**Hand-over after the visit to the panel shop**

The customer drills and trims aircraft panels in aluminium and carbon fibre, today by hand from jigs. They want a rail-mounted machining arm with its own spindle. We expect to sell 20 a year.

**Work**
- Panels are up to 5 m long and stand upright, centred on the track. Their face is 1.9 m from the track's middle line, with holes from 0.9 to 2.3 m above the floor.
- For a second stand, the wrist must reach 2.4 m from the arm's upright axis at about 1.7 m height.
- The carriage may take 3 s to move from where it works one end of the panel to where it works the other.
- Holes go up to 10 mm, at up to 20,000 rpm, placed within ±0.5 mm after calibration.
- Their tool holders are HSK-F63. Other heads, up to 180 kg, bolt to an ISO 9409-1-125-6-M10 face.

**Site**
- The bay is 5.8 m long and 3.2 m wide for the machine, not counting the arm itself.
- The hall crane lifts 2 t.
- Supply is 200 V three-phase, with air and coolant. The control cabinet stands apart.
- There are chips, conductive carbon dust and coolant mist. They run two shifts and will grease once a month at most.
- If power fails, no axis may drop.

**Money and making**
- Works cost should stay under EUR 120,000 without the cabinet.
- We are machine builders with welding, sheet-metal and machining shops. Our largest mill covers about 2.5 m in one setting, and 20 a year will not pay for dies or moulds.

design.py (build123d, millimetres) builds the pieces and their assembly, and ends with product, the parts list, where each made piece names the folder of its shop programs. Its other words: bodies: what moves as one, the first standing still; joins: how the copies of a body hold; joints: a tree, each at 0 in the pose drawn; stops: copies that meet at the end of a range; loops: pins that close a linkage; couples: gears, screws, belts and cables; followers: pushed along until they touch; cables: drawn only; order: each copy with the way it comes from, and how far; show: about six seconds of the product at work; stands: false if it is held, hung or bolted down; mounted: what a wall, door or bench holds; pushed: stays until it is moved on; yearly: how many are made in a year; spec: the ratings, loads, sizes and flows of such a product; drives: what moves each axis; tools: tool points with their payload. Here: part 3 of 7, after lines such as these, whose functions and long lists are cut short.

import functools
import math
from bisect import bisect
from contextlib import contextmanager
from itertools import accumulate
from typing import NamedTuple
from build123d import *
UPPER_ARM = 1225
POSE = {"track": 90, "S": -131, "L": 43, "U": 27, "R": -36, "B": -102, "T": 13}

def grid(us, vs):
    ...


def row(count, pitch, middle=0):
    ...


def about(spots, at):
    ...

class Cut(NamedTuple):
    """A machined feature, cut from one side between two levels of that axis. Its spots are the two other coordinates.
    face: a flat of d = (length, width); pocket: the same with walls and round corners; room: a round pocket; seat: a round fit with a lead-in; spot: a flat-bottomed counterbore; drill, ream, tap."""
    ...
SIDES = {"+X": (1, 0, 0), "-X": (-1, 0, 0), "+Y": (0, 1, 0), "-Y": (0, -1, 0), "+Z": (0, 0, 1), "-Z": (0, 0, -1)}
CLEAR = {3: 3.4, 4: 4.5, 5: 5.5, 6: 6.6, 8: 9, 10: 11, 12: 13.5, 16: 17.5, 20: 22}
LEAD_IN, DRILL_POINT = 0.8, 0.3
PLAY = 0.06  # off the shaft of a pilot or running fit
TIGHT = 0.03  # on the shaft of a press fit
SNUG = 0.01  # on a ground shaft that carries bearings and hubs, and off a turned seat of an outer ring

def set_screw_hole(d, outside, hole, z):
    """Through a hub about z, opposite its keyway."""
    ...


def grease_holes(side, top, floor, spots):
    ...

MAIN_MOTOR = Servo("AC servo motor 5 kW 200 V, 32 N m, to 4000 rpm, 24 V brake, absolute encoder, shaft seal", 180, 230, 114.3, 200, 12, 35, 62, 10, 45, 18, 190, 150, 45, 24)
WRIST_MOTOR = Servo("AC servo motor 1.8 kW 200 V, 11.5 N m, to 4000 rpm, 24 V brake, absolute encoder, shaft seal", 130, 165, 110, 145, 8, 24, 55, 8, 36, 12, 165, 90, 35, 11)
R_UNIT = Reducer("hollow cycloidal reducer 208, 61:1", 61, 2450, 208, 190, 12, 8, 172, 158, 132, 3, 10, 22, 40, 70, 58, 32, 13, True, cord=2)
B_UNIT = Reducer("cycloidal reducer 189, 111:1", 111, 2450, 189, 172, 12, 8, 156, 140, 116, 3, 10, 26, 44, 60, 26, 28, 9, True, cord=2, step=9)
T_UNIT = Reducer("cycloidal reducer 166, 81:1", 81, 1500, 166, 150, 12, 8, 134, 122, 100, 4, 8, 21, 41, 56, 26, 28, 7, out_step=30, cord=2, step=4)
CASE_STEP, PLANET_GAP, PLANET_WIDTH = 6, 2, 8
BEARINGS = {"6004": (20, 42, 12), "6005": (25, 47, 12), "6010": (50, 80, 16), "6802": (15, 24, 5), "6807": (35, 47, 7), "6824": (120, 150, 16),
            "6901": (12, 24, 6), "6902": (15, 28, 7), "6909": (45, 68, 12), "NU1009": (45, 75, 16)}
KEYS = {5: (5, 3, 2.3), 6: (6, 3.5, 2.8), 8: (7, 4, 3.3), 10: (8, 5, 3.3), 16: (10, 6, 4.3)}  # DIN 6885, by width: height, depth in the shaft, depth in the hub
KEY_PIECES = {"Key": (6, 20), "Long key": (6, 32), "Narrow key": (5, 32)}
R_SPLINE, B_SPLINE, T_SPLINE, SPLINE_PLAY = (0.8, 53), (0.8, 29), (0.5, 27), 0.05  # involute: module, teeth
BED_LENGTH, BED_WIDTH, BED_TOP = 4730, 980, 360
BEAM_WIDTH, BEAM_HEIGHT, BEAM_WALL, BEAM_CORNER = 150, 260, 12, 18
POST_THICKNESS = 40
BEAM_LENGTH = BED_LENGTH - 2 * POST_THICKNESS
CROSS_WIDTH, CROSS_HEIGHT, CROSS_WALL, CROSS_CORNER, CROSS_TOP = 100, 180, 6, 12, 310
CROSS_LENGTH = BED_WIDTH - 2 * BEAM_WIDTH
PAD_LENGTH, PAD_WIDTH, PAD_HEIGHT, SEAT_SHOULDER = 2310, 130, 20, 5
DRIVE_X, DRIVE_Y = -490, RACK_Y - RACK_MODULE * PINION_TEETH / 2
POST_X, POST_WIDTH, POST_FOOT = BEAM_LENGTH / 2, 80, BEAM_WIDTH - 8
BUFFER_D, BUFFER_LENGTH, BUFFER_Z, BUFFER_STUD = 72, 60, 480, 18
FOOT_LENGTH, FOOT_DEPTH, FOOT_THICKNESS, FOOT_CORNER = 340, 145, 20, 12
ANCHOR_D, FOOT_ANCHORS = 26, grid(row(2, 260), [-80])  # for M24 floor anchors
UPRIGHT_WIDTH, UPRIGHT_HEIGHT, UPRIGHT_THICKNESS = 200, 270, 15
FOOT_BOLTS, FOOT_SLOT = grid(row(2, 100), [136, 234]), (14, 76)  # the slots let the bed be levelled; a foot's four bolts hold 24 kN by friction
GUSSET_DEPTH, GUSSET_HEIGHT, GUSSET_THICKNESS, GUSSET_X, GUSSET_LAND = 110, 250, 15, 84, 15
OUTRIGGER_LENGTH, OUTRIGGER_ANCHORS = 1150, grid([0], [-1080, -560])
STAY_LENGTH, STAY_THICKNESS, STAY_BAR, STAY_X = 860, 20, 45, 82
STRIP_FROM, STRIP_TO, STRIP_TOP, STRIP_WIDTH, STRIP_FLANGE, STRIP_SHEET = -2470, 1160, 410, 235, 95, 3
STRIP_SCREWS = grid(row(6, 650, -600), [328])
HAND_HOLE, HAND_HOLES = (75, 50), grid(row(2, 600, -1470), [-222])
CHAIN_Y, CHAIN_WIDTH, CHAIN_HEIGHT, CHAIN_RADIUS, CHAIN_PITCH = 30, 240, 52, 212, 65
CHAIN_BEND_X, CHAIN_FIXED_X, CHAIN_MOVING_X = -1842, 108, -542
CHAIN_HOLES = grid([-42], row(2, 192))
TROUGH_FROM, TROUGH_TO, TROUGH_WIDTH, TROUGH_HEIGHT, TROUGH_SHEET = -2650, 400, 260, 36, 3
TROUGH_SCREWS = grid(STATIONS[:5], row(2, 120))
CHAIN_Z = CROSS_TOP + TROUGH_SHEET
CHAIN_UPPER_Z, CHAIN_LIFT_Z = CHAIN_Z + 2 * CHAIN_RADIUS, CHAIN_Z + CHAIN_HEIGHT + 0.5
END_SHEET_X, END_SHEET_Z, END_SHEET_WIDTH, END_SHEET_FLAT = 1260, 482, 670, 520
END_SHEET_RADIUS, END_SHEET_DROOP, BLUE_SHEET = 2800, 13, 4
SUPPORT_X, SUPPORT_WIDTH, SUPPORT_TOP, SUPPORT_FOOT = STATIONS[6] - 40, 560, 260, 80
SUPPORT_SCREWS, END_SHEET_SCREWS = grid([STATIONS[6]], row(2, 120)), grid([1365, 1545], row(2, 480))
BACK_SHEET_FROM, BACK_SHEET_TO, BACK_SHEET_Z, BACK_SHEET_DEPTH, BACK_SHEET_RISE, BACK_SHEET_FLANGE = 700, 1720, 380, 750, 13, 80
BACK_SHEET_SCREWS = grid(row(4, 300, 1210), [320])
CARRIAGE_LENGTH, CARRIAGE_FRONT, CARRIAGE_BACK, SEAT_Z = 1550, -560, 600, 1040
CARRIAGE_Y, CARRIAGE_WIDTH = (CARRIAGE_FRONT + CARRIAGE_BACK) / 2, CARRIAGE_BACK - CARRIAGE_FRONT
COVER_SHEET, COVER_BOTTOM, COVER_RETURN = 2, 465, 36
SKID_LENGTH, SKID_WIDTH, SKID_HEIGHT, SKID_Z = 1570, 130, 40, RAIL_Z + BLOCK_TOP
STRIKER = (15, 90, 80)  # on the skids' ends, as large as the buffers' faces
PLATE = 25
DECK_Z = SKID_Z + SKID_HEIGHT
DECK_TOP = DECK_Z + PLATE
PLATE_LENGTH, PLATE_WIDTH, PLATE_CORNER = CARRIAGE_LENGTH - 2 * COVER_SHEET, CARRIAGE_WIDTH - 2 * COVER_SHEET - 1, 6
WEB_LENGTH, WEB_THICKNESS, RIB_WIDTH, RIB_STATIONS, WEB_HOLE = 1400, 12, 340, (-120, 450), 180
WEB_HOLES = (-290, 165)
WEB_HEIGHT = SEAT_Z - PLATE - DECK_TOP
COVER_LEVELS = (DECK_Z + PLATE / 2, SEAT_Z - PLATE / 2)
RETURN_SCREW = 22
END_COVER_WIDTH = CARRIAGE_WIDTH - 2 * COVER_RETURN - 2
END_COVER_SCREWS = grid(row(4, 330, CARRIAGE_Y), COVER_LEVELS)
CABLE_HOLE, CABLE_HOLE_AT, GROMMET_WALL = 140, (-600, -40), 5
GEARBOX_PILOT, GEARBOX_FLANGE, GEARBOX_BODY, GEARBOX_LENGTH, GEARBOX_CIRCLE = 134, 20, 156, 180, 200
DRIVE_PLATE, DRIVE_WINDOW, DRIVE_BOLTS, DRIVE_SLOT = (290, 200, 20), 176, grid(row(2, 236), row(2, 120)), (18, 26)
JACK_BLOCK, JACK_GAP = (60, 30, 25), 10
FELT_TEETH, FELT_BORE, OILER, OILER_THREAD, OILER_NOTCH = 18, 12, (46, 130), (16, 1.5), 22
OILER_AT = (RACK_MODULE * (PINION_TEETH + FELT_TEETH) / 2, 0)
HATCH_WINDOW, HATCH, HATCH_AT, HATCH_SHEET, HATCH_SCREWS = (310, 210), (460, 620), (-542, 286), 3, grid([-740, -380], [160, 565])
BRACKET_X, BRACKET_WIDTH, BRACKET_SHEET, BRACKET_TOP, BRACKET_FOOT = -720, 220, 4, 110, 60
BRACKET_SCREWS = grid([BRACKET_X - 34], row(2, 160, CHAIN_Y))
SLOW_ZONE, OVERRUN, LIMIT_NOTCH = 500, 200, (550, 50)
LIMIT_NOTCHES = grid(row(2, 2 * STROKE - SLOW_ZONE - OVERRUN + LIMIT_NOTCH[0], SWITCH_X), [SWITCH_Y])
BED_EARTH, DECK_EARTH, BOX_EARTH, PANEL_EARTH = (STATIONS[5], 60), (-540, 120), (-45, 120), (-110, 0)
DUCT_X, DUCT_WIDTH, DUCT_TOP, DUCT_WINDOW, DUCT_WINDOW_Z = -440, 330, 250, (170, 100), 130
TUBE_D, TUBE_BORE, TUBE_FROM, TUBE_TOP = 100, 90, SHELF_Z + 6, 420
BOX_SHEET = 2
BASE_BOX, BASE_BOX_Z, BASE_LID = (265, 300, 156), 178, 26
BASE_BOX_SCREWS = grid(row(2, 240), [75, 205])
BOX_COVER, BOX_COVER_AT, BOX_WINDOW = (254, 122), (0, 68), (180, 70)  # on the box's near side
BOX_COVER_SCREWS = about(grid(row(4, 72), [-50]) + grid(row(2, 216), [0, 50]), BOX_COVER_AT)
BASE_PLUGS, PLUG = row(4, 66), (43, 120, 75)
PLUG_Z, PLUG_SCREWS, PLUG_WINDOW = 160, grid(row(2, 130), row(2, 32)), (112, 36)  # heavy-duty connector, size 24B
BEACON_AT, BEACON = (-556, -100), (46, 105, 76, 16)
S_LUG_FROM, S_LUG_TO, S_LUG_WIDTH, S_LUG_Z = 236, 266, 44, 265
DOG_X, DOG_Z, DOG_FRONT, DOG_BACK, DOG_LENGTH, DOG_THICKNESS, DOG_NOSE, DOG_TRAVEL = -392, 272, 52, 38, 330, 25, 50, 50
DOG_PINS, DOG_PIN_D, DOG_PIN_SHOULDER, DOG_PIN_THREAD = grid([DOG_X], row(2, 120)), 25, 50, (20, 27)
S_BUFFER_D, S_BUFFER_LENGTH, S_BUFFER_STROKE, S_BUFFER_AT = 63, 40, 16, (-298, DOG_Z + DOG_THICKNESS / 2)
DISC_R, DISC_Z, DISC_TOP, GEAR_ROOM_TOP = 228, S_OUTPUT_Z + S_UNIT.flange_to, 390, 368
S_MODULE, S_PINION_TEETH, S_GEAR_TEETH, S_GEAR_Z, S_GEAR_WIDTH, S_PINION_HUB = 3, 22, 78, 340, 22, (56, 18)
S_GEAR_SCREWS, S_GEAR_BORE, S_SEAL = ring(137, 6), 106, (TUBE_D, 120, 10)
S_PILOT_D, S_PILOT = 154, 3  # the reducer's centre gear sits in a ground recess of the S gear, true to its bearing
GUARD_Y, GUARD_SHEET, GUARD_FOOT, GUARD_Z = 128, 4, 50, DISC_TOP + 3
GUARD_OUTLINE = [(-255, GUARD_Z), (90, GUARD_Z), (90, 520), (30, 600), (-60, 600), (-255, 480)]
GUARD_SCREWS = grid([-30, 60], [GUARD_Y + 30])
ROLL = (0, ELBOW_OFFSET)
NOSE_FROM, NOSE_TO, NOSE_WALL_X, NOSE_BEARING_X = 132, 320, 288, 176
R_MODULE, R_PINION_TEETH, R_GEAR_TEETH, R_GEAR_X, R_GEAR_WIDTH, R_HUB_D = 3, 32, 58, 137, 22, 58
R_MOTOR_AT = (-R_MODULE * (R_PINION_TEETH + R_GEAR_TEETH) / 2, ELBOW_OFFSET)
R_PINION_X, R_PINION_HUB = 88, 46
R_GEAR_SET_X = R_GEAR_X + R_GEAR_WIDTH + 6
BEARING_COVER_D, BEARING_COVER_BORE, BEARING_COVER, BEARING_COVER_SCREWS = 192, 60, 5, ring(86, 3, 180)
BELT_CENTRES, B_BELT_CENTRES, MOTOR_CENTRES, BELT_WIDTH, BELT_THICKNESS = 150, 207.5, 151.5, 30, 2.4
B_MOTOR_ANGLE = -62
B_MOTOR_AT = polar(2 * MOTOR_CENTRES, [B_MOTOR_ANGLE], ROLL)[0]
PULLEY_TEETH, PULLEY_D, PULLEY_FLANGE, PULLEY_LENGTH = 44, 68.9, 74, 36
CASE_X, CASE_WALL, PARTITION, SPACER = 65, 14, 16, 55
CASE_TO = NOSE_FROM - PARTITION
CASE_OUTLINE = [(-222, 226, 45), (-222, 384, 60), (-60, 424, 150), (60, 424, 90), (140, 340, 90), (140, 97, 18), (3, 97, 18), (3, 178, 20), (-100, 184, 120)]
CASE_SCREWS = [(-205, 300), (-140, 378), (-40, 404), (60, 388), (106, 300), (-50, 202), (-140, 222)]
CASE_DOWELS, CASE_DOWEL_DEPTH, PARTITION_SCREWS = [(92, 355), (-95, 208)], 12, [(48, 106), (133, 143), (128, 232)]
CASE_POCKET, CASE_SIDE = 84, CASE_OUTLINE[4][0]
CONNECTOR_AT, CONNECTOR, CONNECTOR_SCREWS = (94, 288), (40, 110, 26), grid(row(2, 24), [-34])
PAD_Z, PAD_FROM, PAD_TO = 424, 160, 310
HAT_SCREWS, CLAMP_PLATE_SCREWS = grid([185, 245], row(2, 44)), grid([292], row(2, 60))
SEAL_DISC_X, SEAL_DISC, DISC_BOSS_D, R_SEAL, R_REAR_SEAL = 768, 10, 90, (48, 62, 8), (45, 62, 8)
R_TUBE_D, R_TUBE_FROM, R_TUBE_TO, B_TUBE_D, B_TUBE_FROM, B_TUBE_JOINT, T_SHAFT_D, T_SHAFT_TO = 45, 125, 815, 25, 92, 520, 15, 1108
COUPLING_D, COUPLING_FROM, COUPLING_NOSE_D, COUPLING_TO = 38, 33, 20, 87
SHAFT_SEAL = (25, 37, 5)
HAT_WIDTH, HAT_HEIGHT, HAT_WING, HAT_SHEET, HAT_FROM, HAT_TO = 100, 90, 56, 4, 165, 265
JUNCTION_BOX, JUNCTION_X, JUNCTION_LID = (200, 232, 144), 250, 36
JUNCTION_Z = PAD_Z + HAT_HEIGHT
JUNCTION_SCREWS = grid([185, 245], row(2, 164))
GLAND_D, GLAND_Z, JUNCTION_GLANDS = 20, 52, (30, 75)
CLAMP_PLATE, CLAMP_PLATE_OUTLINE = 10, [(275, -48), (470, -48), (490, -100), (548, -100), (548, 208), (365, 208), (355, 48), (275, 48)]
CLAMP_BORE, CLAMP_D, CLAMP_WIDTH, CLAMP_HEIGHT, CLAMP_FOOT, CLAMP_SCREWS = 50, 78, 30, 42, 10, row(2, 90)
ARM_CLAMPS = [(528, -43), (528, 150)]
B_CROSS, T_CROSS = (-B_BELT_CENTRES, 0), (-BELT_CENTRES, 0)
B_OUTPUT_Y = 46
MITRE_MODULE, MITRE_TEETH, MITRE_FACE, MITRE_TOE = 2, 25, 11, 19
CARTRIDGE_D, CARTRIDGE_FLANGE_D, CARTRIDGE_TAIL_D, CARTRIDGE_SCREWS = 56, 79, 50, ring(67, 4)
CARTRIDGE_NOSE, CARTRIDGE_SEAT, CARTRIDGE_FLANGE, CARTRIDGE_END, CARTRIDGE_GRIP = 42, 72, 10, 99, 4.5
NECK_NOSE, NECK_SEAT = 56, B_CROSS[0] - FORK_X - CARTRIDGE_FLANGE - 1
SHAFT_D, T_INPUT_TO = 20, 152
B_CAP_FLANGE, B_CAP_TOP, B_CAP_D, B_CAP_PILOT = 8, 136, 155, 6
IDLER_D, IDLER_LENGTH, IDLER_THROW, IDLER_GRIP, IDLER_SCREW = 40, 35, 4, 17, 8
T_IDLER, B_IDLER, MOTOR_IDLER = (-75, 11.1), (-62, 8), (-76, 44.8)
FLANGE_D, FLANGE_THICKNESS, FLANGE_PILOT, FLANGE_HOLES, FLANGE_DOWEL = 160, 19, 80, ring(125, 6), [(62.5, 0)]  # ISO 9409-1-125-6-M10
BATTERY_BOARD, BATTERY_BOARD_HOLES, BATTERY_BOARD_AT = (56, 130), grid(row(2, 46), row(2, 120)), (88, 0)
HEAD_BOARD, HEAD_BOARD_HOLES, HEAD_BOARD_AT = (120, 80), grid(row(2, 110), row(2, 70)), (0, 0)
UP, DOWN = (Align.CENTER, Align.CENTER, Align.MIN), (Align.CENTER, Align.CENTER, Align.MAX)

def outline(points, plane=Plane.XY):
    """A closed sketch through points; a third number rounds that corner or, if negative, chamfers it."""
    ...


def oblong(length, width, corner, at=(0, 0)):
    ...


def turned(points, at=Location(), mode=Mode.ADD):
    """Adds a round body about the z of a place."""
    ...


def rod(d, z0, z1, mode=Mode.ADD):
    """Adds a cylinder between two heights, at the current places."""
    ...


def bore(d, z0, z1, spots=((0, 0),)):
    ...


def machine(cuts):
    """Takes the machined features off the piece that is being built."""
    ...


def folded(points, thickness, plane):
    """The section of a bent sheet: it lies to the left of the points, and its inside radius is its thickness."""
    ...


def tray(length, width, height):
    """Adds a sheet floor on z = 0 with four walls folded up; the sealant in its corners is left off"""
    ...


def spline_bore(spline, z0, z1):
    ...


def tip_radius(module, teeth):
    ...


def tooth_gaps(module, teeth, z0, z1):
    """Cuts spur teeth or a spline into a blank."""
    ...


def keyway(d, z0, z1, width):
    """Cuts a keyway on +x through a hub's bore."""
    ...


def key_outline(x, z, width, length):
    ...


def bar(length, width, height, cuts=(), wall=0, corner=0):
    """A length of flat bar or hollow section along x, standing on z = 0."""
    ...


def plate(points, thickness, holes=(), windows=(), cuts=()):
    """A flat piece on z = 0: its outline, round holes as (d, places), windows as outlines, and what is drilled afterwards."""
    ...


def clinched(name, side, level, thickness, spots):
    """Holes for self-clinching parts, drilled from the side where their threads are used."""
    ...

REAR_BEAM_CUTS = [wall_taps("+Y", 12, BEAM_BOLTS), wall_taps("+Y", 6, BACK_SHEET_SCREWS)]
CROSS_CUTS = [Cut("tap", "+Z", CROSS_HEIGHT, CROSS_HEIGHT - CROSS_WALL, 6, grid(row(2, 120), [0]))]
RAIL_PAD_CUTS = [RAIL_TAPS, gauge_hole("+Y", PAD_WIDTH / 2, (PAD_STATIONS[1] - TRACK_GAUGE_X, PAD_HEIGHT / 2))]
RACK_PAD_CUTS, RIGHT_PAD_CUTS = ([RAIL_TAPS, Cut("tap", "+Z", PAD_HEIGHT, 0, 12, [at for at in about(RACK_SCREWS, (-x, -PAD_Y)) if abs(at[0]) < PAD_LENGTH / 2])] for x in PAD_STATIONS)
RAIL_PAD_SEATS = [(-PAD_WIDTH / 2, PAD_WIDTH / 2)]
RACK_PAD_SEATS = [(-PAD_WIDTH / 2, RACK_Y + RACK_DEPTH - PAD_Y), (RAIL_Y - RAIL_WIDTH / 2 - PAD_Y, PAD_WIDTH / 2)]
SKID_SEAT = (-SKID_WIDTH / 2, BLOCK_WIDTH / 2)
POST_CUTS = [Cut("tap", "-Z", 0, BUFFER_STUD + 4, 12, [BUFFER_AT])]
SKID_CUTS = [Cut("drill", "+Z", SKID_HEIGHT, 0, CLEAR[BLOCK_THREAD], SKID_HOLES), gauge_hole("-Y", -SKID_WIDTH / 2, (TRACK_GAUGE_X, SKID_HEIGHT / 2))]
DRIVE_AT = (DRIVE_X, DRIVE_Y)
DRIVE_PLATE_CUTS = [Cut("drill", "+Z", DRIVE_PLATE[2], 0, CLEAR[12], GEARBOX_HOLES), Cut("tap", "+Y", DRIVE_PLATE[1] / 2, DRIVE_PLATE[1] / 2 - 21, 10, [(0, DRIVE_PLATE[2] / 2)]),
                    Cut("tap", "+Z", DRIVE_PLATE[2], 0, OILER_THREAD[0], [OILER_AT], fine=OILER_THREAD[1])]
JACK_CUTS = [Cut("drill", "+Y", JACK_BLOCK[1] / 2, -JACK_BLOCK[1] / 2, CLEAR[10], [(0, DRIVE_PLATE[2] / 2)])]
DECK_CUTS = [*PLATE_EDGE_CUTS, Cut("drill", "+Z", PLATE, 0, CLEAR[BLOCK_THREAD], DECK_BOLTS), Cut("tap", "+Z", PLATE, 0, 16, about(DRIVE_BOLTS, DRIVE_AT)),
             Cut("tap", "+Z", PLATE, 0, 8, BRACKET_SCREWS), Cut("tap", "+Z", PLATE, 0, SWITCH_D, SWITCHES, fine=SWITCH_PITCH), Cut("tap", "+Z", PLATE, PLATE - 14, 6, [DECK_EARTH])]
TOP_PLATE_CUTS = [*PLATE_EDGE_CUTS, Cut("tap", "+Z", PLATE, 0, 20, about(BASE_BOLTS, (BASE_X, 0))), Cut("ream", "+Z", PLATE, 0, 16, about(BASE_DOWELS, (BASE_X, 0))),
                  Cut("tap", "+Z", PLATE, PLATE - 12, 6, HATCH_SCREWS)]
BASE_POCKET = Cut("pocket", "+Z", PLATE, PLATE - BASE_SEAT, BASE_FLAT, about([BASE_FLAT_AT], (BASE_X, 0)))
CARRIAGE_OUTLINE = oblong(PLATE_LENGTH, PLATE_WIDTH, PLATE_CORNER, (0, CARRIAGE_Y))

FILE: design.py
@functools.cache
def make_rear_beam():
    return bar(BEAM_LENGTH, BEAM_WIDTH, BEAM_HEIGHT, REAR_BEAM_CUTS, BEAM_WALL, BEAM_CORNER)


@functools.cache
def make_cross_member():
    return bar(CROSS_LENGTH, CROSS_WIDTH, CROSS_HEIGHT, CROSS_CUTS, CROSS_WALL, CROSS_CORNER)


def seat_cuts(side, level, length, seats):
    """Flats along a bar, milled down to that level."""
    return [Cut("face", side, level + SEAT_SHOULDER * sum(SIDES[side]), level, (length, y1 - y0), [(0, (y0 + y1) / 2)]) for y0, y1 in seats]


@functools.cache
def make_rail_pad():
    return bar(PAD_LENGTH, PAD_WIDTH, PAD_HEIGHT + SEAT_SHOULDER, seat_cuts("+Z", PAD_HEIGHT, PAD_LENGTH, RAIL_PAD_SEATS) + RAIL_PAD_CUTS)


@functools.cache
def make_rack_pad():
    return bar(PAD_LENGTH, PAD_WIDTH, PAD_HEIGHT + SEAT_SHOULDER, seat_cuts("+Z", PAD_HEIGHT, PAD_LENGTH, RACK_PAD_SEATS) + RACK_PAD_CUTS)


@functools.cache
def make_right_rack_pad():
    return bar(PAD_LENGTH, PAD_WIDTH, PAD_HEIGHT + SEAT_SHOULDER, seat_cuts("+Z", PAD_HEIGHT, PAD_LENGTH, RACK_PAD_SEATS) + RIGHT_PAD_CUTS)


@functools.cache
def make_skid():
    """Its underside is milled in the welded carriage, with a shoulder that lines up three blocks"""
    with BuildPart() as skid:
        with Locations((0, 0, -SEAT_SHOULDER)):
            Box(SKID_LENGTH, SKID_WIDTH, SKID_HEIGHT + SEAT_SHOULDER, align=UP)
        machine(seat_cuts("-Z", 0, SKID_LENGTH, [SKID_SEAT]) + SKID_CUTS)
    return skid.part


@functools.cache
def make_striker():
    return bar(STRIKER[0], *STRIKER[1:])


@functools.cache
def make_buffer_post():
    """It stands upright along y, and its buffer is on the underside."""
    foot, neck, bottom, top = POST_FOOT / 2, POST_WIDTH / 2, BED_TOP - BEAM_HEIGHT + 4, BUFFER_Z + POST_WIDTH / 2
    half = [(foot, bottom, BEAM_CORNER - 4), (foot, BED_TOP, 10), (neck, BED_TOP + 40, 20), (neck, top, neck - 2)]
    return plate(half + [(-x, *rest) for x, *rest in half[::-1]], POST_THICKNESS, cuts=POST_CUTS)


@functools.cache
def make_drive_plate():
    slots = [oblong(*DRIVE_SLOT, DRIVE_SLOT[0] / 2 - 1, at) for at in DRIVE_BOLTS]
    return plate(oblong(*DRIVE_PLATE[:2], 12), DRIVE_PLATE[2], [(GEARBOX_PILOT + 0.6, [(0, 0)])], slots, DRIVE_PLATE_CUTS)


@functools.cache
def make_jack_block():
    return bar(*JACK_BLOCK, JACK_CUTS)


@functools.cache
def make_stop_dog():
    """Its nose points to the S axis. The root sees 290 MPa at the drive's peak and 580 with the buffer squeezed home, of the plate's 1,100"""
    half = [(-DOG_BACK, -DOG_LENGTH / 2, 20), (DOG_FRONT, -DOG_LENGTH / 2, 20), (DOG_FRONT, -DOG_NOSE / 2, 10), (-DOG_X - S_LUG_FROM, -DOG_NOSE / 2, 4)]
    slot = oblong(DOG_PIN_D + 0.6, 2 * (DOG_PINS[1][1] + DOG_TRAVEL + S_BUFFER_STROKE + 2) + DOG_PIN_D, DOG_PIN_D / 2 - 0.5)
    return plate(half + [(x, -y, r) for x, y, r in half[::-1]], DOG_THICKNESS, windows=[slot])


@functools.cache
def make_foot_plate():
    return plate(oblong(FOOT_LENGTH, FOOT_DEPTH, FOOT_CORNER, (0, -FOOT_DEPTH / 2)), FOOT_THICKNESS, [(ANCHOR_D, FOOT_ANCHORS)])


@functools.cache
def make_outrigger_plate():
    return plate(oblong(UPRIGHT_WIDTH + 8, OUTRIGGER_LENGTH, 4, (0, -OUTRIGGER_LENGTH / 2)), FOOT_THICKNESS, [(ANCHOR_D, OUTRIGGER_ANCHORS)])


@functools.cache
def make_foot_upright():
    width, length = FOOT_SLOT
    slots = [oblong(width, length, width / 2 - 0.5, at) for at in about(FOOT_BOLTS, (0, (width - length) / 2))]
    return plate(oblong(UPRIGHT_WIDTH, UPRIGHT_HEIGHT, 0, (0, FOOT_THICKNESS + UPRIGHT_HEIGHT / 2)), UPRIGHT_THICKNESS, windows=slots)


@functools.cache
def make_gusset():
    return plate([(0, 0, -10), (GUSSET_DEPTH, 0), (GUSSET_DEPTH, GUSSET_LAND), (GUSSET_LAND, GUSSET_HEIGHT), (0, GUSSET_HEIGHT)], GUSSET_THICKNESS)


@functools.cache
def make_outrigger_stay():
    slope = (GUSSET_HEIGHT - 8) / (STAY_LENGTH - GUSSET_LAND)
    window = [(STAY_BAR, 28, 14), (STAY_LENGTH - (STAY_BAR + 20) / slope, 28, 10), (STAY_BAR, GUSSET_HEIGHT - STAY_BAR - slope * (STAY_BAR - GUSSET_LAND), 14)]
    return plate([(0, 0, -10), (STAY_LENGTH, 0), (STAY_LENGTH, 8), (GUSSET_LAND, GUSSET_HEIGHT), (0, GUSSET_HEIGHT)], STAY_THICKNESS, windows=[window])


@functools.cache
def make_deck():
    edge = DRIVE_WINDOW / 2
    half = [(OILER_AT[0] + OILER_NOTCH, OILER_NOTCH, 14), (edge, OILER_NOTCH, 6), (edge, edge, 14), (-edge, edge, 14)]
    window = [(DRIVE_X + u, DRIVE_Y + way * v, r) for way in (1, -1) for u, v, r in half[::way]]
    return plate(CARRIAGE_OUTLINE, PLATE, [], [oblong(400, 240, 60, (165, 0)), window], DECK_CUTS)


@functools.cache
def make_top_plate():
    return plate(CARRIAGE_OUTLINE, PLATE, [(CABLE_HOLE, [CABLE_HOLE_AT])], [oblong(*HATCH_WINDOW, 14, DRIVE_AT)], [BASE_POCKET, *TOP_PLATE_CUTS])


@functools.cache
def make_hatch():
    return plate(oblong(*HATCH, PLATE_CORNER, HATCH_AT), HATCH_SHEET, [(CABLE_HOLE + 20, [CABLE_HOLE_AT]), (CLEAR[6], HATCH_SCREWS)])


@functools.cache
def make_web():
    return plate(oblong(WEB_LENGTH, WEB_HEIGHT, 0), WEB_THICKNESS, [(WEB_HOLE, grid(WEB_HOLES, [0]))])


@functools.cache
def make_rib():
    return plate(oblong(RIB_WIDTH, WEB_HEIGHT, -15), WEB_THICKNESS, [(WEB_HOLE, [(0, 0)])])


END_COVER_BOTTOM = DECK_Z + 2


def end_cover(notch):
    first, *others = oblong(END_COVER_WIDTH, SEAT_Z - END_COVER_BOTTOM, 3, (CARRIAGE_Y, (SEAT_Z + END_COVER_BOTTOM) / 2))
    return plate([first, *notch, *others], COVER_SHEET, [(CLEAR[6], END_COVER_SCREWS)])


@functools.cache
def make_end_cover():
    return end_cover([])


@functools.cache
def make_chain_cover():
    (y0, y1), top = row(2, CHAIN_WIDTH + 20, CHAIN_Y), CHAIN_UPPER_Z + CHAIN_HEIGHT + 20
    return end_cover([(y0, END_COVER_BOTTOM, 3), (y0, top, 10), (y1, top, 10), (y1, END_COVER_BOTTOM, 3)])


def bent(points, thickness, plane, length, cuts):
    """A sheet of one bent section, drawn out from its plane, with its laser-cut holes."""
    with BuildPart() as piece:
        extrude(folded(points, thickness, plane), length, dir=plane.z_dir)
        machine(cuts)
    return piece.part


def punched(side, level, screw, spots):
    """Clearance holes through the sheet that lies at that level."""
    return Cut("drill", side, level + sum(SIDES[side]) * 6, level - sum(SIDES[side]) * 6, CLEAR[screw], spots)


@functools.cache
def make_side_cover():
    half = CARRIAGE_LENGTH / 2
    return bent([(-half, COVER_RETURN), (-half, 0), (half, 0), (half, COVER_RETURN)], COVER_SHEET, Plane.XY.offset(COVER_BOTTOM), SEAT_Z - COVER_BOTTOM,
                [punched(side, SIDES[side][0] * half, 6, grid([RETURN_SCREW], COVER_LEVELS)) for side in ("-X", "+X")])


@functools.cache
def make_bed_strip():
    """Its flange ends with the bed, and its top runs on."""
    y, start = -CROSS_LENGTH / 2, -BED_LENGTH / 2
    with BuildPart() as strip:
        extrude(folded([(y + STRIP_WIDTH, STRIP_TOP), (y, STRIP_TOP), (y, STRIP_TOP - STRIP_FLANGE)], STRIP_SHEET, Plane.YZ.offset(start)), STRIP_TO - start, dir=(1, 0, 0))
        near, far = y + 3 * STRIP_SHEET, y + STRIP_WIDTH
        extrude(outline([(STRIP_FROM, near, 6), (start, near), (start, far), (STRIP_FROM, far, 6)], Plane.XY.offset(STRIP_TOP)), -STRIP_SHEET)
        for at in HAND_HOLES:
            extrude(outline(oblong(*HAND_HOLE, HAND_HOLE[1] / 2 - 1, at), Plane.XY.offset(STRIP_TOP)), -STRIP_SHEET, mode=Mode.SUBTRACT)
        machine([punched("+Y", y, 6, STRIP_SCREWS), Cut("face", "+Z", STRIP_TOP, STRIP_TOP - STRIP_SHEET, LIMIT_NOTCH, LIMIT_NOTCHES)])
    return strip.part


CHAIN_FIXED_SCREWS = about(CHAIN_HOLES, (CHAIN_FIXED_X, CHAIN_Y))
CHAIN_MOVING_SCREWS = about(CHAIN_HOLES, (CHAIN_MOVING_X - POSE["track"], CHAIN_Y))
TROUGH_CUTS = [clinched("Clinch nut M6", "+Z", CHAIN_Z, TROUGH_SHEET, CHAIN_FIXED_SCREWS)]
BRACKET_CUTS = [clinched("Clinch nut M6", "+Z", CHAIN_UPPER_Z, BRACKET_SHEET, CHAIN_MOVING_SCREWS)]


@functools.cache
def make_chain_trough():
    y0, y1 = row(2, TROUGH_WIDTH, CHAIN_Y)
    return bent([(y0, CROSS_TOP + TROUGH_HEIGHT), (y0, CROSS_TOP), (y1, CROSS_TOP), (y1, CROSS_TOP + TROUGH_HEIGHT)], TROUGH_SHEET, Plane.YZ.offset(TROUGH_FROM), TROUGH_TO - TROUGH_FROM,
                [punched("+Z", CROSS_TOP, 6, TROUGH_SCREWS), *TROUGH_CUTS])


@functools.cache
def make_chain_bracket():
    top = CHAIN_UPPER_Z - BRACKET_SHEET
    return bent([(BRACKET_X - BRACKET_FOOT + 8, DECK_TOP), (BRACKET_X + BRACKET_SHEET, DECK_TOP), (BRACKET_X + BRACKET_SHEET, top), (BRACKET_X + BRACKET_TOP, top)], BRACKET_SHEET,
                Plane.XZ.offset(-CHAIN_Y - BRACKET_WIDTH / 2), BRACKET_WIDTH, [punched("+Z", DECK_TOP, 8, BRACKET_SCREWS), *BRACKET_CUTS])


SUPPORT_Z = END_SHEET_Z - BLUE_SHEET
SUPPORT_CUTS = [clinched("Clinch nut M6", "+Z", SUPPORT_Z, BLUE_SHEET, END_SHEET_SCREWS)]

@functools.cache
def make_sheet_support():
    return bent([(SUPPORT_X - SUPPORT_TOP, SUPPORT_Z - BLUE_SHEET), (SUPPORT_X, SUPPORT_Z - BLUE_SHEET), (SUPPORT_X, CROSS_TOP), (SUPPORT_X + SUPPORT_FOOT, CROSS_TOP)], BLUE_SHEET,
                Plane.XZ.offset(-SUPPORT_WIDTH / 2), SUPPORT_WIDTH, [punched("+Z", CROSS_TOP, 6, SUPPORT_SCREWS), *SUPPORT_CUTS])


@functools.cache
def make_end_sheet():
    """The blue sheet over the bed's right end; it is narrowed and lowered so that the carriage passes over it"""
    bend = END_SHEET_X + END_SHEET_FLAT
    with BuildPart() as sheet:
        with BuildSketch(Plane.XZ):
            with BuildLine():
                Line((END_SHEET_X, END_SHEET_Z), (bend, END_SHEET_Z))
                JernArc((bend, END_SHEET_Z), (1, 0), END_SHEET_RADIUS, -END_SHEET_DROOP)
                offset(amount=BLUE_SHEET, side=Side.RIGHT)
            make_face()
        extrude(amount=END_SHEET_WIDTH / 2, both=True)
        machine([punched("+Z", END_SHEET_Z, 6, END_SHEET_SCREWS)])
    return sheet.part


@functools.cache
def make_back_sheet():
    y, rise = BED_WIDTH / 2, BACK_SHEET_DEPTH * math.tan(math.radians(BACK_SHEET_RISE))
    return bent([(y + BACK_SHEET_DEPTH, BACK_SHEET_Z + rise), (y, BACK_SHEET_Z), (y, BACK_SHEET_Z - BACK_SHEET_FLANGE)], BLUE_SHEET, Plane.YZ.offset(BACK_SHEET_FROM), BACK_SHEET_TO - BACK_SHEET_FROM,
                [punched("+Y", y, 6, BACK_SHEET_SCREWS)])


# ================================================================ boxes and brackets

def lid_screws(box):
    """Along the two short walls, through the lid's skirt."""
    return grid(row(2, 0.3 * box[0]), [box[2] - 11])


def box_cuts(box, standoffs):
    return [*[clinched("Clinch nut M4", side, SIDES[side][1] * box[1] / 2, BOX_SHEET, lid_screws(box)) for side in ("-Y", "+Y")], clinched("Standoff", "+Z", BOX_SHEET, BOX_SHEET, standoffs)]


def lid(box, skirt, cuts=()):
    """A shallow tray that goes over a box, whose walls spring to it; its z points into the box."""
    length, width = box[0] + 2 * BOX_SHEET + 1, box[1] + 2 * BOX_SHEET
    with BuildPart() as piece:
        tray(length, width, skirt)
        machine([*[punched(side, SIDES[side][1] * width / 2, 4, [(u, box[2] + BOX_SHEET - z) for u, z in lid_screws(box)]) for side in ("-Y", "+Y")], *cuts])
    return piece.part


BATTERY, BATTERY_AT, BATTERY_SCREWS = (36, 70, 20), (28, 0), grid([0], row(2, 84))
BEACON_SCREWS = grid([BEACON_AT[1]], row(2, 62, DUCT_X - BEACON_AT[0] - 22))
BOX_FLOOR_SCREWS = [(z - BASE_BOX_Z, y) for y, z in BASE_BOX_SCREWS]
BASE_BOX_CUTS = [*box_cuts(BASE_BOX, about(BATTERY_BOARD_HOLES, BATTERY_BOARD_AT) + about(BATTERY_SCREWS, BATTERY_AT)),
                 clinched("Clinch nut M4", "+X", BASE_BOX[0] / 2, BOX_SHEET, BEACON_SCREWS), clinched("Earth stud", "+Z", BOX_SHEET, BOX_SHEET, [BOX_EARTH]),
                 clinched("Clinch nut M4", "-Y", -BASE_BOX[1] / 2, BOX_SHEET, BOX_COVER_SCREWS)]
PANEL_PLUGS = grid([PLUG_Z - BASE_BOX_Z], BASE_PLUGS)
PANEL_SCREWS = [spot for at in PANEL_PLUGS for spot in about(PLUG_SCREWS, at)]
PANEL_CUTS = [clinched("Clinch nut M4", "-Z", 0, BOX_SHEET, PANEL_SCREWS), clinched("Earth stud", "+Z", BOX_SHEET, BOX_SHEET, [PANEL_EARTH])]
JUNCTION_BOX_CUTS = box_cuts(JUNCTION_BOX, about(HEAD_BOARD_HOLES, HEAD_BOARD_AT))
GLAND_HOLES = grid(JUNCTION_GLANDS, [GLAND_Z])
HAT_CUTS = [clinched("Clinch nut M6", "+Z", JUNCTION_Z, HAT_SHEET, JUNCTION_SCREWS)]
CLAMP_PLATE_CUTS = [Cut("tap", "+Z", CLAMP_PLATE, 0, 6, [(x, y + v) for x, y in ARM_CLAMPS for v in CLAMP_SCREWS])]


@functools.cache
def make_connector_box():
    """On the back of the base; its x points up."""
    with BuildPart() as box:
        tray(*BASE_BOX[:2], BASE_BOX[2] - BOX_SHEET)
        extrude(outline(oblong(DUCT_WINDOW[1] - 10, DUCT_WINDOW[0] - 10, 20, (DUCT_WINDOW_Z - BASE_BOX_Z, 0))), BOX_SHEET, mode=Mode.SUBTRACT)
        extrude(outline(oblong(*BOX_WINDOW, 10, BOX_COVER_AT), Plane.XZ.offset(BASE_BOX[1] / 2)), -BOX_SHEET, mode=Mode.SUBTRACT)
        machine([punched("+Z", 0, 6, BOX_FLOOR_SCREWS), punched("+X", BASE_BOX[0] / 2, 10, [(BEACON_AT[1], DUCT_X - BEACON_AT[0] - 22)]), *BASE_BOX_CUTS])
    return box.part


@functools.cache
def make_box_cover():
    return plate(oblong(*BOX_COVER, 3, BOX_COVER_AT), BOX_SHEET, [(CLEAR[4], BOX_COVER_SCREWS)])


@functools.cache
def make_connector_panel():
    return lid(BASE_BOX, BASE_LID, [Cut("face", "-Z", 0, BOX_SHEET, PLUG_WINDOW, PANEL_PLUGS), *PANEL_CUTS])


@functools.cache
def make_junction_box():
    with BuildPart() as box:
        tray(*JUNCTION_BOX[:2], JUNCTION_BOX[2] - BOX_SHEET)
        machine([punched("+Z", 0, 6, about(JUNCTION_SCREWS, (-JUNCTION_X, 0))), *JUNCTION_BOX_CUTS,
                 *[Cut("drill", side, SIDES[side][0] * JUNCTION_BOX[0] / 2, SIDES[side][0] * (JUNCTION_BOX[0] / 2 - BOX_SHEET), GLAND_D + 0.5, GLAND_HOLES) for side in ("-X", "+X")]])
    return box.part


@functools.cache
def make_junction_lid():
    return lid(JUNCTION_BOX, JUNCTION_LID)


@functools.cache
def make_junction_bracket():
    half, under = HAT_WIDTH / 2, JUNCTION_Z - HAT_SHEET
    return bent([(-half - HAT_WING, under), (-half, under), (-half, PAD_Z), (half, PAD_Z), (half, under), (half + HAT_WING, under)], HAT_SHEET, Plane.YZ.offset(HAT_FROM), HAT_TO - HAT_FROM,
                [punched("+Z", PAD_Z, 8, HAT_SCREWS), *HAT_CUTS])


@functools.cache
def make_clamp_plate():
    return plate([(*p, 8) for p in CLAMP_PLATE_OUTLINE], CLAMP_PLATE, [(CLEAR[8], CLAMP_PLATE_SCREWS)], cuts=CLAMP_PLATE_CUTS)


@functools.cache
def make_motor_guard():
    """Stands beside the S motor."""
    x0, x1 = GUARD_SCREWS[0][0] - 30, GUARD_OUTLINE[1][0]
    bend = GUARD_Z + 2 * GUARD_SHEET
    with BuildPart() as guard:
        extrude(folded([(GUARD_Y, bend + 10), (GUARD_Y, GUARD_Z), (GUARD_Y + GUARD_FOOT, GUARD_Z)], GUARD_SHEET, Plane.YZ.offset(x0)), x1 - x0, dir=(1, 0, 0))
        extrude(outline([(x, max(z, bend + 10), *[16] * (z > GUARD_Z or x < x0)) for x, z in GUARD_OUTLINE], Plane.XZ.offset(-GUARD_Y)), GUARD_SHEET, dir=(0, 1, 0))
        machine([punched("+Z", GUARD_Z, 8, GUARD_SCREWS)])
    return guard.part


CASE_LENGTH, CASE_GRIP = CASE_TO - CASE_X, 33
HUB_SEAT_D, HUB_BEARING_WIDTH = BEARINGS["6807"][1:]
MOTOR_BELT = Pos(*ROLL) * Rot(0, 0, B_MOTOR_ANGLE)
MOTOR_IDLER_AT = MOTOR_BELT * Pos(MOTOR_CENTRES, 0) * Pos(*MOTOR_IDLER)
IDLER_STUD_AT, IDLER_STUD = tuple((MOTOR_IDLER_AT * Pos(IDLER_THROW, 0)).position)[:2], 26
BELT_PORT = grease_holes("+X", CASE_SIDE, CASE_SIDE - 32, [(205, 32)])  # lets a gauge at the belt
CASE_CUTS = [
    Cut("seat", "-Z", 0, CASE_WALL + 1, WRIST_MOTOR.pilot, [ROLL, B_MOTOR_AT, R_MOTOR_AT]),
    Cut("tap", "-Z", 0, CASE_WALL + 3, 8, [p for at in (ROLL, B_MOTOR_AT, R_MOTOR_AT) for p in WRIST_MOTOR.holes(at)]),
    Cut("drill", "-Z", 0, CASE_WALL, IDLER_SCREW + 0.4, [IDLER_STUD_AT]),
    Cut("room", "+Z", CASE_LENGTH, CASE_WALL, IDLER_D + 2 * IDLER_THROW + 6, [IDLER_STUD_AT]),
    Cut("drill", "+Z", CASE_LENGTH, 0, CLEAR[8], CASE_SCREWS),
    Cut("spot", "-Z", 0, CASE_GRIP, 14.5, CASE_SCREWS),
    Cut("room", "+Z", CASE_LENGTH, CASE_WALL, WRIST_MOTOR.pilot + 2, [ROLL, B_MOTOR_AT, R_MOTOR_AT]),
    Cut("ream", "+Z", CASE_LENGTH, CASE_LENGTH - CASE_DOWEL_DEPTH, 10, CASE_DOWELS),
    Cut("tap", "+Z", CASE_LENGTH, CASE_LENGTH - 12, 5, PARTITION_SCREWS),
    Cut("tap", "+X", CASE_SIDE, CASE_SIDE - 10, 5, [(CONNECTOR_AT[1] + v, CONNECTOR_AT[0] + u - CASE_X) for u, v in CONNECTOR_SCREWS]),
    BELT_PORT,
]
PARTITION_CUTS = [
    Cut("seat", "+Z", PARTITION, PARTITION - R_REAR_SEAL[2], R_REAR_SEAL[1], [ROLL]),
    Cut("room", "+Z", PARTITION - R_REAR_SEAL[2], -1, HUB_SEAT_D - 5, [ROLL]),
    Cut("room", "+Z", PARTITION, -1, WRIST_MOTOR.pilot - 4, [R_MOTOR_AT]),
    Cut("drill", "+Z", PARTITION, 0, CLEAR[8], CASE_SCREWS),
    Cut("drill", "+Z", PARTITION, 0, CLEAR[5], PARTITION_SCREWS),
    Cut("ream", "+Z", PARTITION, 0, 10, CASE_DOWELS),
    Cut("seat", "-Z", 0, HUB_BEARING_WIDTH, HUB_SEAT_D, [ROLL], HUB_SEAT_D - 5),
    Cut("room", "-Z", 0, 6, WRIST_MOTOR.shaft + 16, [B_MOTOR_AT]),
]


def belt_slot(z):
    with BuildSketch(Plane.XY.offset(z)) as sketch:
        SlotCenterPoint([(a + b) / 2 for a, b in zip(ROLL, B_MOTOR_AT)], ROLL, CASE_POCKET)
    return sketch.sketch


@functools.cache
def make_motor_plate():
    """Carries the three wrist motors and houses the B belt; its z points to the wrist"""
    with BuildPart() as case:
        extrude(outline(CASE_OUTLINE), CASE_LENGTH)
        extrude(belt_slot(CASE_WALL), CASE_LENGTH, mode=Mode.SUBTRACT)
        machine(CASE_CUTS)
    return case.part


@functools.cache
def make_partition():
    """Closes the belt's room against the R gears' grease, and has the seat in which the B hub's second bearing floats"""
    return plate(CASE_OUTLINE, PARTITION, cuts=PARTITION_CUTS)


@functools.cache
def make_bearing_cover():
    with BuildPart() as cover:
        rod(BEARING_COVER_D - 0.5, 0, BEARING_COVER)
        bore(BEARING_COVER_BORE, 0, BEARING_COVER)
        bore(CLEAR[5], 0, BEARING_COVER, BEARING_COVER_SCREWS)
    return cover.part


SPACER_OUTLINE, SPACER_SHOULDER = oblong(WRIST_MOTOR.square, WRIST_MOTOR.square, 14), CASE_WALL - HUB_BEARING_WIDTH
SPACER_CUTS = [Cut("seat", "+Z", SPACER, SPACER - 7, WRIST_MOTOR.pilot), Cut("room", "+Z", SPACER - 7, 8, 84), Cut("room", "+Z", 8, -SPACER_SHOULDER - 1, COUPLING_D + 3),
               Cut("drill", "+Z", SPACER, 0, CLEAR[8], WRIST_MOTOR.holes()), Cut("spigot", "-Z", -CASE_WALL, 0, 190, cored=WRIST_MOTOR.pilot - PLAY),
               Cut("seat", "-Z", -CASE_WALL, -SPACER_SHOULDER, HUB_SEAT_D)]


@functools.cache
def make_motor_spacer():
    """Sets the T motor back for its coupling, and carries the B hub, which comes out with it and frees the belt"""
    with BuildPart() as spacer:
        extrude(outline(SPACER_OUTLINE, Plane.XY.offset(-CASE_WALL)), SPACER + CASE_WALL)
        machine(SPACER_CUTS)
    return spacer.part


# ================================================================ gears, shafts and their seats

S_GEAR_HUB = GEAR_ROOM_TOP + 16 - S_GEAR_Z
S_GEAR_CUTS = [Cut("drill", "+Z", S_GEAR_WIDTH, S_PILOT, CLEAR[8], S_GEAR_SCREWS), Cut("spot", "+Z", S_GEAR_WIDTH, S_GEAR_WIDTH - 9, 14, S_GEAR_SCREWS)]


def spur_blank(module, teeth, width, hole, hub=0, hub_length=0, edge=0.5, recess=0):
    """The turned blank of a spur gear: teeth from z = 0, its hub above them, and a recess of that diameter under them."""
    tip = tip_radius(module, teeth)
    top = [(hub / 2, width), (hub / 2, width + hub_length, -edge)] if hub else []
    under = [(hole / 2, S_PILOT, -0.5), (recess / 2, S_PILOT), (recess / 2, 0, -0.5)] if recess else [(hole / 2, 0, -0.5)]
    return [*under, (tip, 0), (tip, width), *top, (hole / 2, width + hub_length, -0.5)]


S_PINION = (S_MODULE, S_PINION_TEETH, S_GEAR_WIDTH, MAIN_MOTOR.shaft, *S_PINION_HUB)
R_PINION = (R_MODULE, R_PINION_TEETH, R_GEAR_WIDTH, WRIST_MOTOR.shaft, R_PINION_HUB, R_GEAR_X - R_PINION_X)
R_GEAR = (R_MODULE, R_GEAR_TEETH, R_GEAR_WIDTH, R_TUBE_D, R_HUB_D, NOSE_BEARING_X - R_GEAR_X - R_GEAR_WIDTH, 3)  # its hub bears on the bearing's inner ring
S_GEAR = (S_MODULE, S_GEAR_TEETH, S_GEAR_WIDTH, S_GEAR_BORE, BEARINGS["6824"][0] + TIGHT, S_GEAR_HUB - S_GEAR_WIDTH, 0.5, S_PILOT_D)
S_PINION_SET = set_screw_hole(8, S_PINION_HUB[0], MAIN_MOTOR.shaft, S_GEAR_WIDTH + S_PINION_HUB[1] / 2)
R_PINION_SET = set_screw_hole(8, R_PINION_HUB, WRIST_MOTOR.shaft, 50)
R_GEAR_SET = set_screw_hole(5, R_HUB_D, R_TUBE_D, R_GEAR_SET_X - R_GEAR_X)


def spur(size, key=0, cuts=()):
    module, teeth, width, hole = size[:4]
    with BuildPart() as gear:
        turned(spur_blank(*size))
        tooth_gaps(module, teeth, 0, width)
        if key:
            keyway(hole, 0, width + size[5], key)
        machine(cuts)
    return gear.part


@functools.cache
def make_s_pinion():
    return spur(S_PINION, MAIN_MOTOR.key, [S_PINION_SET])


@functools.cache
def make_s_gear():
    return spur(S_GEAR, cuts=S_GEAR_CUTS)


@functools.cache
def make_r_pinion():
    return spur(R_PINION, WRIST_MOTOR.key, [R_PINION_SET])


@functools.cache
def make_r_gear():
    return spur(R_GEAR, KEY_PIECES["Long key"][0], [R_GEAR_SET])


class Shaft(NamedTuple):
    """A shaft or tube along z: its steps as (d, to z), its keys on +x as (piece, middle), its bored seats as (end, d, depth), and its spline as (size, step)."""
    start: float
    steps: tuple
    keys: tuple = ()
    bore: float = 0
    seats: tuple = ()
    spline: tuple = ()

    @property
    def end(self):
        return self.steps[-1][1]

    @property
    def spans(self):
        return [(d, z0, z1) for (d, z1), z0 in zip(self.steps, [self.start, *(z for _, z in self.steps)])]

    def d_at(self, z):
        return next(d for d, end in self.steps if z < end)


def spline_d(spline):
    return 2 * tip_radius(*spline)


MITRE_KEY, LONG_MITRE_KEY, SHAFT_CHAMFER = 30.5, 37, 0.5
JOURNAL, COLLAR_D, BEARING_WIDTH, T_JOURNAL = SHAFT_D + SNUG, SHAFT_SEAL[0] + SNUG, BEARINGS["6004"][2], T_SHAFT_D + SNUG
B_APEX, T_APEX = UPPER_ARM + B_CROSS[0], UPPER_ARM + T_CROSS[0]
B_SPLINE_TO, MIDDLE_BEARING_X = B_APEX - MITRE_TOE - BEARINGS["6902"][2] - 1, B_TUBE_JOINT + 40
R_BEARING_X, R_SUN_X = SEAL_DISC_X + SEAL_DISC - BEARINGS["NU1009"][2], SEAL_DISC_X + SEAL_DISC


def cross_shaft(end):
    """Its collar lies between the two bearings of a cartridge that ends there."""
    steps = (JOURNAL, CARTRIDGE_NOSE + BEARING_WIDTH), (COLLAR_D, end - BEARING_WIDTH), (JOURNAL, end + PULLEY_LENGTH)
    return Shaft(MITRE_TOE, steps, (("Key", MITRE_KEY), ("Long key", end + PULLEY_LENGTH / 2)))


SHORT, LONG = cross_shaft(CARTRIDGE_END), cross_shaft(B_CAP_TOP)
R_DRIVE = Shaft(R_TUBE_FROM, ((R_TUBE_D + SNUG, NOSE_BEARING_X + BEARINGS["6909"][2]), (R_SEAL[0] + SNUG, R_BEARING_X), (R_TUBE_D + SNUG, R_TUBE_TO - 24), (40, R_TUBE_TO - 14), (spline_d(R_SPLINE), R_TUBE_TO)),
                (("Long key", R_GEAR_X + 19),), 34, (("-Z", *SHAFT_SEAL[1:]),), (R_SPLINE, 4))
B_DRIVE = Shaft(B_TUBE_JOINT, ((30, B_APEX - NECK_SEAT - CARTRIDGE_FLANGE), (B_TUBE_D + SNUG, B_SPLINE_TO - 21), (21, B_SPLINE_TO - 11), (spline_d(B_SPLINE), B_SPLINE_TO)),
                (), 18, (("-Z", 24, MIDDLE_BEARING_X + 5 - B_TUBE_JOINT), ("-Z", 21, MIDDLE_BEARING_X + 7 - B_TUBE_JOINT)), (B_SPLINE, 3))
B_TAIL = Shaft(B_TUBE_FROM, ((spline_d(B_SPLINE), R_TUBE_FROM - 11), (21, R_TUBE_FROM - 1), (B_TUBE_D + SNUG, B_TUBE_JOINT), (24 + 2 * TIGHT, MIDDLE_BEARING_X)), (), 18, (("+Z", 21, 2),), (B_SPLINE, 0))
# With a ball bearing in its middle, the T shaft whirls at 7,700 rpm, twice its top speed
T_DRIVE = Shaft(COUPLING_TO - 21, ((spline_d(T_SPLINE), COUPLING_TO), (12, COUPLING_TO + 10), (14.9, MIDDLE_BEARING_X - 8), (T_JOURNAL, MIDDLE_BEARING_X + 12), (14.9, B_SPLINE_TO - 5),
                                   (T_JOURNAL, T_SHAFT_TO - BEARINGS["6901"][2]), (BEARINGS["6901"][0] + SNUG, T_SHAFT_TO)), (("Narrow key", T_APEX - LONG_MITRE_KEY),), spline=(T_SPLINE, 0))
# The input gears of the B and T reducers are cut on shafts of their own; the one of B runs in the carrier and in the cap
B_SUN = Shaft(B_OUTPUT_Y + 1, ((T_JOURNAL, B_OUTPUT_Y + 8), (19, B_CAP_TOP - 40), (B_UNIT.sun, B_CAP_TOP - 20), *LONG.steps[1:]), LONG.keys[1:])
T_SUN = Shaft(MITRE_TOE, ((JOURNAL, CARTRIDGE_END), (COLLAR_D, T_INPUT_TO - 30), (T_UNIT.sun, T_INPUT_TO)), SHORT.keys[:1])


def shaft_section(size):
    """Each end has a lead-in, and so has each step that a seal or a hub passes."""
    points, ds = [(size.bore / 2, size.start)], [0, *(d for d, _ in size.steps), 0]
    for k, (d, z0, z1) in enumerate(size.spans):
        points += [(d / 2, z, *[-SHAFT_CHAMFER] * (d - other > 2 * SHAFT_CHAMFER + 0.5)) for z, other in ((z0, ds[k]), (z1, ds[k + 2]))]
    return points + [(size.bore / 2, size.end)]


def shaft(size, tight=0):
    with BuildPart() as piece:
        turned(shaft_section(size))
        for end, d, depth in size.seats:
            bore(d, *((size.start, size.start + depth) if end == "-Z" else (size.end - depth, size.end)))
        if size.spline:
            tooth_gaps(*size.spline[0], *size.spans[size.spline[1]][1:])
        for name, z in size.keys:
            width, length = KEY_PIECES[name]
            extrude(key_outline(size.d_at(z) / 2 - KEYS[width][1], z, width - tight, length), width, mode=Mode.SUBTRACT)
    return piece.part


@functools.cache
def make_short_shaft():
    return shaft(SHORT)


@functools.cache
def make_long_shaft():
    return shaft(LONG)


@functools.cache
def make_r_tube():
    return shaft(R_DRIVE)


@functools.cache
def make_b_tube():
    return shaft(B_DRIVE)


@functools.cache
def make_b_tube_tail():
    """Pressed into the B tube, where it holds the T shaft's middle bearing."""
    return shaft(B_TAIL)


@functools.cache
def make_t_shaft():
    return shaft(T_DRIVE)


def sleeve_cuts(seat):
    return [Cut("drill", "+Z", seat + CARTRIDGE_FLANGE, seat, CLEAR[5], CARTRIDGE_SCREWS), Cut("spot", "+Z", seat + CARTRIDGE_FLANGE, seat + CARTRIDGE_GRIP, 9.2, CARTRIDGE_SCREWS)]


def sleeve_section(bearing, start, seat, tail, sealed=False):
    """A flanged sleeve with a ball bearing's seat at each end, and one for a shaft seal behind the first."""
    outside, width = BEARINGS[bearing][1] - SNUG, BEARINGS[bearing][2]
    nose, flange, back = (CARTRIDGE_D - PLAY) / 2, CARTRIDGE_FLANGE_D / 2, seat + CARTRIDGE_FLANGE
    end, shoulder, seal = tail[-1][1] if tail else back, (outside + SNUG) / 2 - 2.5, start + width + 1 + SHAFT_SEAL[2]
    web = [(shoulder, end - width - 2), (shoulder - 1, end - width - 2), (shoulder - 1, seal), (shoulder, seal)] * sealed
    return [(outside / 2, start, -0.5), (nose, start, -LEAD_IN), (nose, seat), (flange, seat), (flange, back, -0.5), *tail, (outside / 2, end, -0.5),
            (outside / 2, end - width), (shoulder, end - width), *web, (shoulder, start + width), (outside / 2, start + width)]


def round_piece(section, cuts=()):
    with BuildPart() as piece:
        turned(section)
        machine(cuts)
    return piece.part


CARTRIDGE_BACK, CARTRIDGE_TAIL_R = CARTRIDGE_SEAT + CARTRIDGE_FLANGE, (CARTRIDGE_TAIL_D + SNUG) / 2
CARTRIDGE_TAIL = [(CARTRIDGE_D / 2, CARTRIDGE_BACK), (CARTRIDGE_D / 2, CARTRIDGE_BACK + 1), (CARTRIDGE_TAIL_R, CARTRIDGE_BACK + 1)]
CARTRIDGE_SECTION, LONG_CARTRIDGE_SECTION = (sleeve_section("6004", CARTRIDGE_NOSE, CARTRIDGE_SEAT, [*CARTRIDGE_TAIL, (CARTRIDGE_TAIL_R, end, -LEAD_IN)], True) for end in (CARTRIDGE_END, B_CAP_TOP))
NECK_SECTION = sleeve_section("6005", NECK_NOSE, NECK_SEAT, [])
CARTRIDGE_CUTS, NECK_CUTS = sleeve_cuts(CARTRIDGE_SEAT), sleeve_cuts(NECK_SEAT)


@functools.cache
def make_cartridge():
    return round_piece(CARTRIDGE_SECTION, CARTRIDGE_CUTS)


@functools.cache
def make_long_cartridge():
    return round_piece(LONG_CARTRIDGE_SECTION, CARTRIDGE_CUTS)


HUB_FROM, HUB_TO, HUB_R = CASE_X + SPACER_SHOULDER, CASE_TO + HUB_BEARING_WIDTH, (BEARINGS["6807"][0] + SNUG) / 2
HUB_BORE_R, PULLEY_X = B_SPLINE[0] * (B_SPLINE[1] / 2 - 1), CASE_X + CASE_WALL
HUB_SECTION = [(HUB_BORE_R - 0.2, HUB_FROM), (HUB_R, HUB_FROM, -0.5), (HUB_R, PULLEY_X), (HUB_R + TIGHT / 2, PULLEY_X + 1), (HUB_R + TIGHT / 2, CASE_TO - 1), (HUB_R + 1.75, CASE_TO - 1),
               (HUB_R + 1.75, CASE_TO), (HUB_R, CASE_TO), (HUB_R, HUB_TO, -0.5), (HUB_BORE_R - 0.2, HUB_TO, -2.5)]


@functools.cache
def make_b_hub():
    """Carries the B tube's pulley between two bearings; the tube slides in its spline."""
    with BuildPart() as hub:
        turned(HUB_SECTION)
        spline_bore(B_SPLINE, HUB_FROM, HUB_TO)
    return hub.part


@functools.cache
def make_neck_sleeve():
    return round_piece(NECK_SECTION, NECK_CUTS)


CAP_SEAT, CAP_CEILING = B_OUTPUT_Y + B_UNIT.flange_to, B_OUTPUT_Y + B_UNIT.length + PLANET_GAP + PLANET_WIDTH + 1
CAP_BORE_R, CAP_SHOULDER, CAP_SEAL_R, CAP_PILOT_D = (BEARINGS["6004"][1] - SNUG) / 2, B_CAP_TOP - BEARING_WIDTH, SHAFT_SEAL[1] / 2, B_UNIT.pilot
CAP_SECTION = [(CAP_PILOT_D / 2, CAP_SEAT, -0.5), (B_UNIT.flange / 2, CAP_SEAT), (B_UNIT.flange / 2, CAP_SEAT + B_CAP_FLANGE), (B_CAP_D / 2, CAP_SEAT + B_CAP_FLANGE), (B_CAP_D / 2, B_CAP_TOP, -1),
               (CAP_BORE_R, B_CAP_TOP, -0.5), (CAP_BORE_R, CAP_SHOULDER), (CAP_SEAL_R, CAP_SHOULDER), (CAP_SEAL_R, CAP_CEILING + 1), (CAP_SEAL_R - 1, CAP_CEILING + 1), (CAP_SEAL_R - 1, CAP_CEILING), (CAP_PILOT_D / 2, CAP_CEILING)]
B_GREASE = grease_holes("+Z", B_CAP_TOP, CAP_CEILING, grid([0], row(2, 120)))
CAP_CUTS = [Cut("drill", "-Z", CAP_SEAT, CAP_SEAT + B_CAP_FLANGE, CLEAR[8], B_UNIT.holes()), Cut("tap", "+Z", B_CAP_TOP, CAP_CEILING, IDLER_SCREW, about([B_IDLER], (IDLER_THROW, 0))), B_GREASE]


@functools.cache
def make_reducer_cap():
    """Sits on the B reducer's pilot, closes its grease room and carries its input shaft."""
    return round_piece(CAP_SECTION, CAP_CUTS)


# The roller bearing is shrunk into the disc, tight enough to stay so when the aluminium is warm
DISC_EDGE_R, DISC_SEAT_R, DISC_SEAL_R, DISC_SEAL_X = (R_UNIT.body - PLAY) / 2, BEARINGS["NU1009"][1] / 2 - TIGHT, R_SEAL[1] / 2, R_BEARING_X - R_SEAL[2]
DISC_SECTION = [(DISC_SEAL_R - 3, DISC_SEAL_X - 2), (DISC_BOSS_D / 2, DISC_SEAL_X - 2, -1), (DISC_BOSS_D / 2, SEAL_DISC_X), (DISC_EDGE_R, SEAL_DISC_X, -LEAD_IN), (DISC_EDGE_R, R_SUN_X, -0.5),
                (DISC_SEAT_R, R_SUN_X, -0.5), (DISC_SEAT_R, R_BEARING_X), (DISC_SEAL_R, R_BEARING_X), (DISC_SEAL_R, DISC_SEAL_X), (DISC_SEAL_R - 3, DISC_SEAL_X)]


@functools.cache
def make_seal_disc():
    """Holds the R tube's front bearing, and keeps the R reducer's grease out of the upper arm."""
    return round_piece(DISC_SECTION)


TUBE_SECTION = [(r, z, -1) for r, z in ((TUBE_BORE / 2, TUBE_FROM), ((TUBE_D + 2 * TIGHT) / 2, TUBE_FROM), ((TUBE_D + 2 * TIGHT) / 2, TUBE_TOP), (TUBE_BORE / 2, TUBE_TOP))]


@functools.cache
def make_cable_tube():
    """Leads the harness through the S axis."""
    return round_piece(TUBE_SECTION)


FLANGE_SPIGOT_R, FLANGE_RECESS = (T_UNIT.bore - PLAY) / 2, FLANGE_THICKNESS - 8
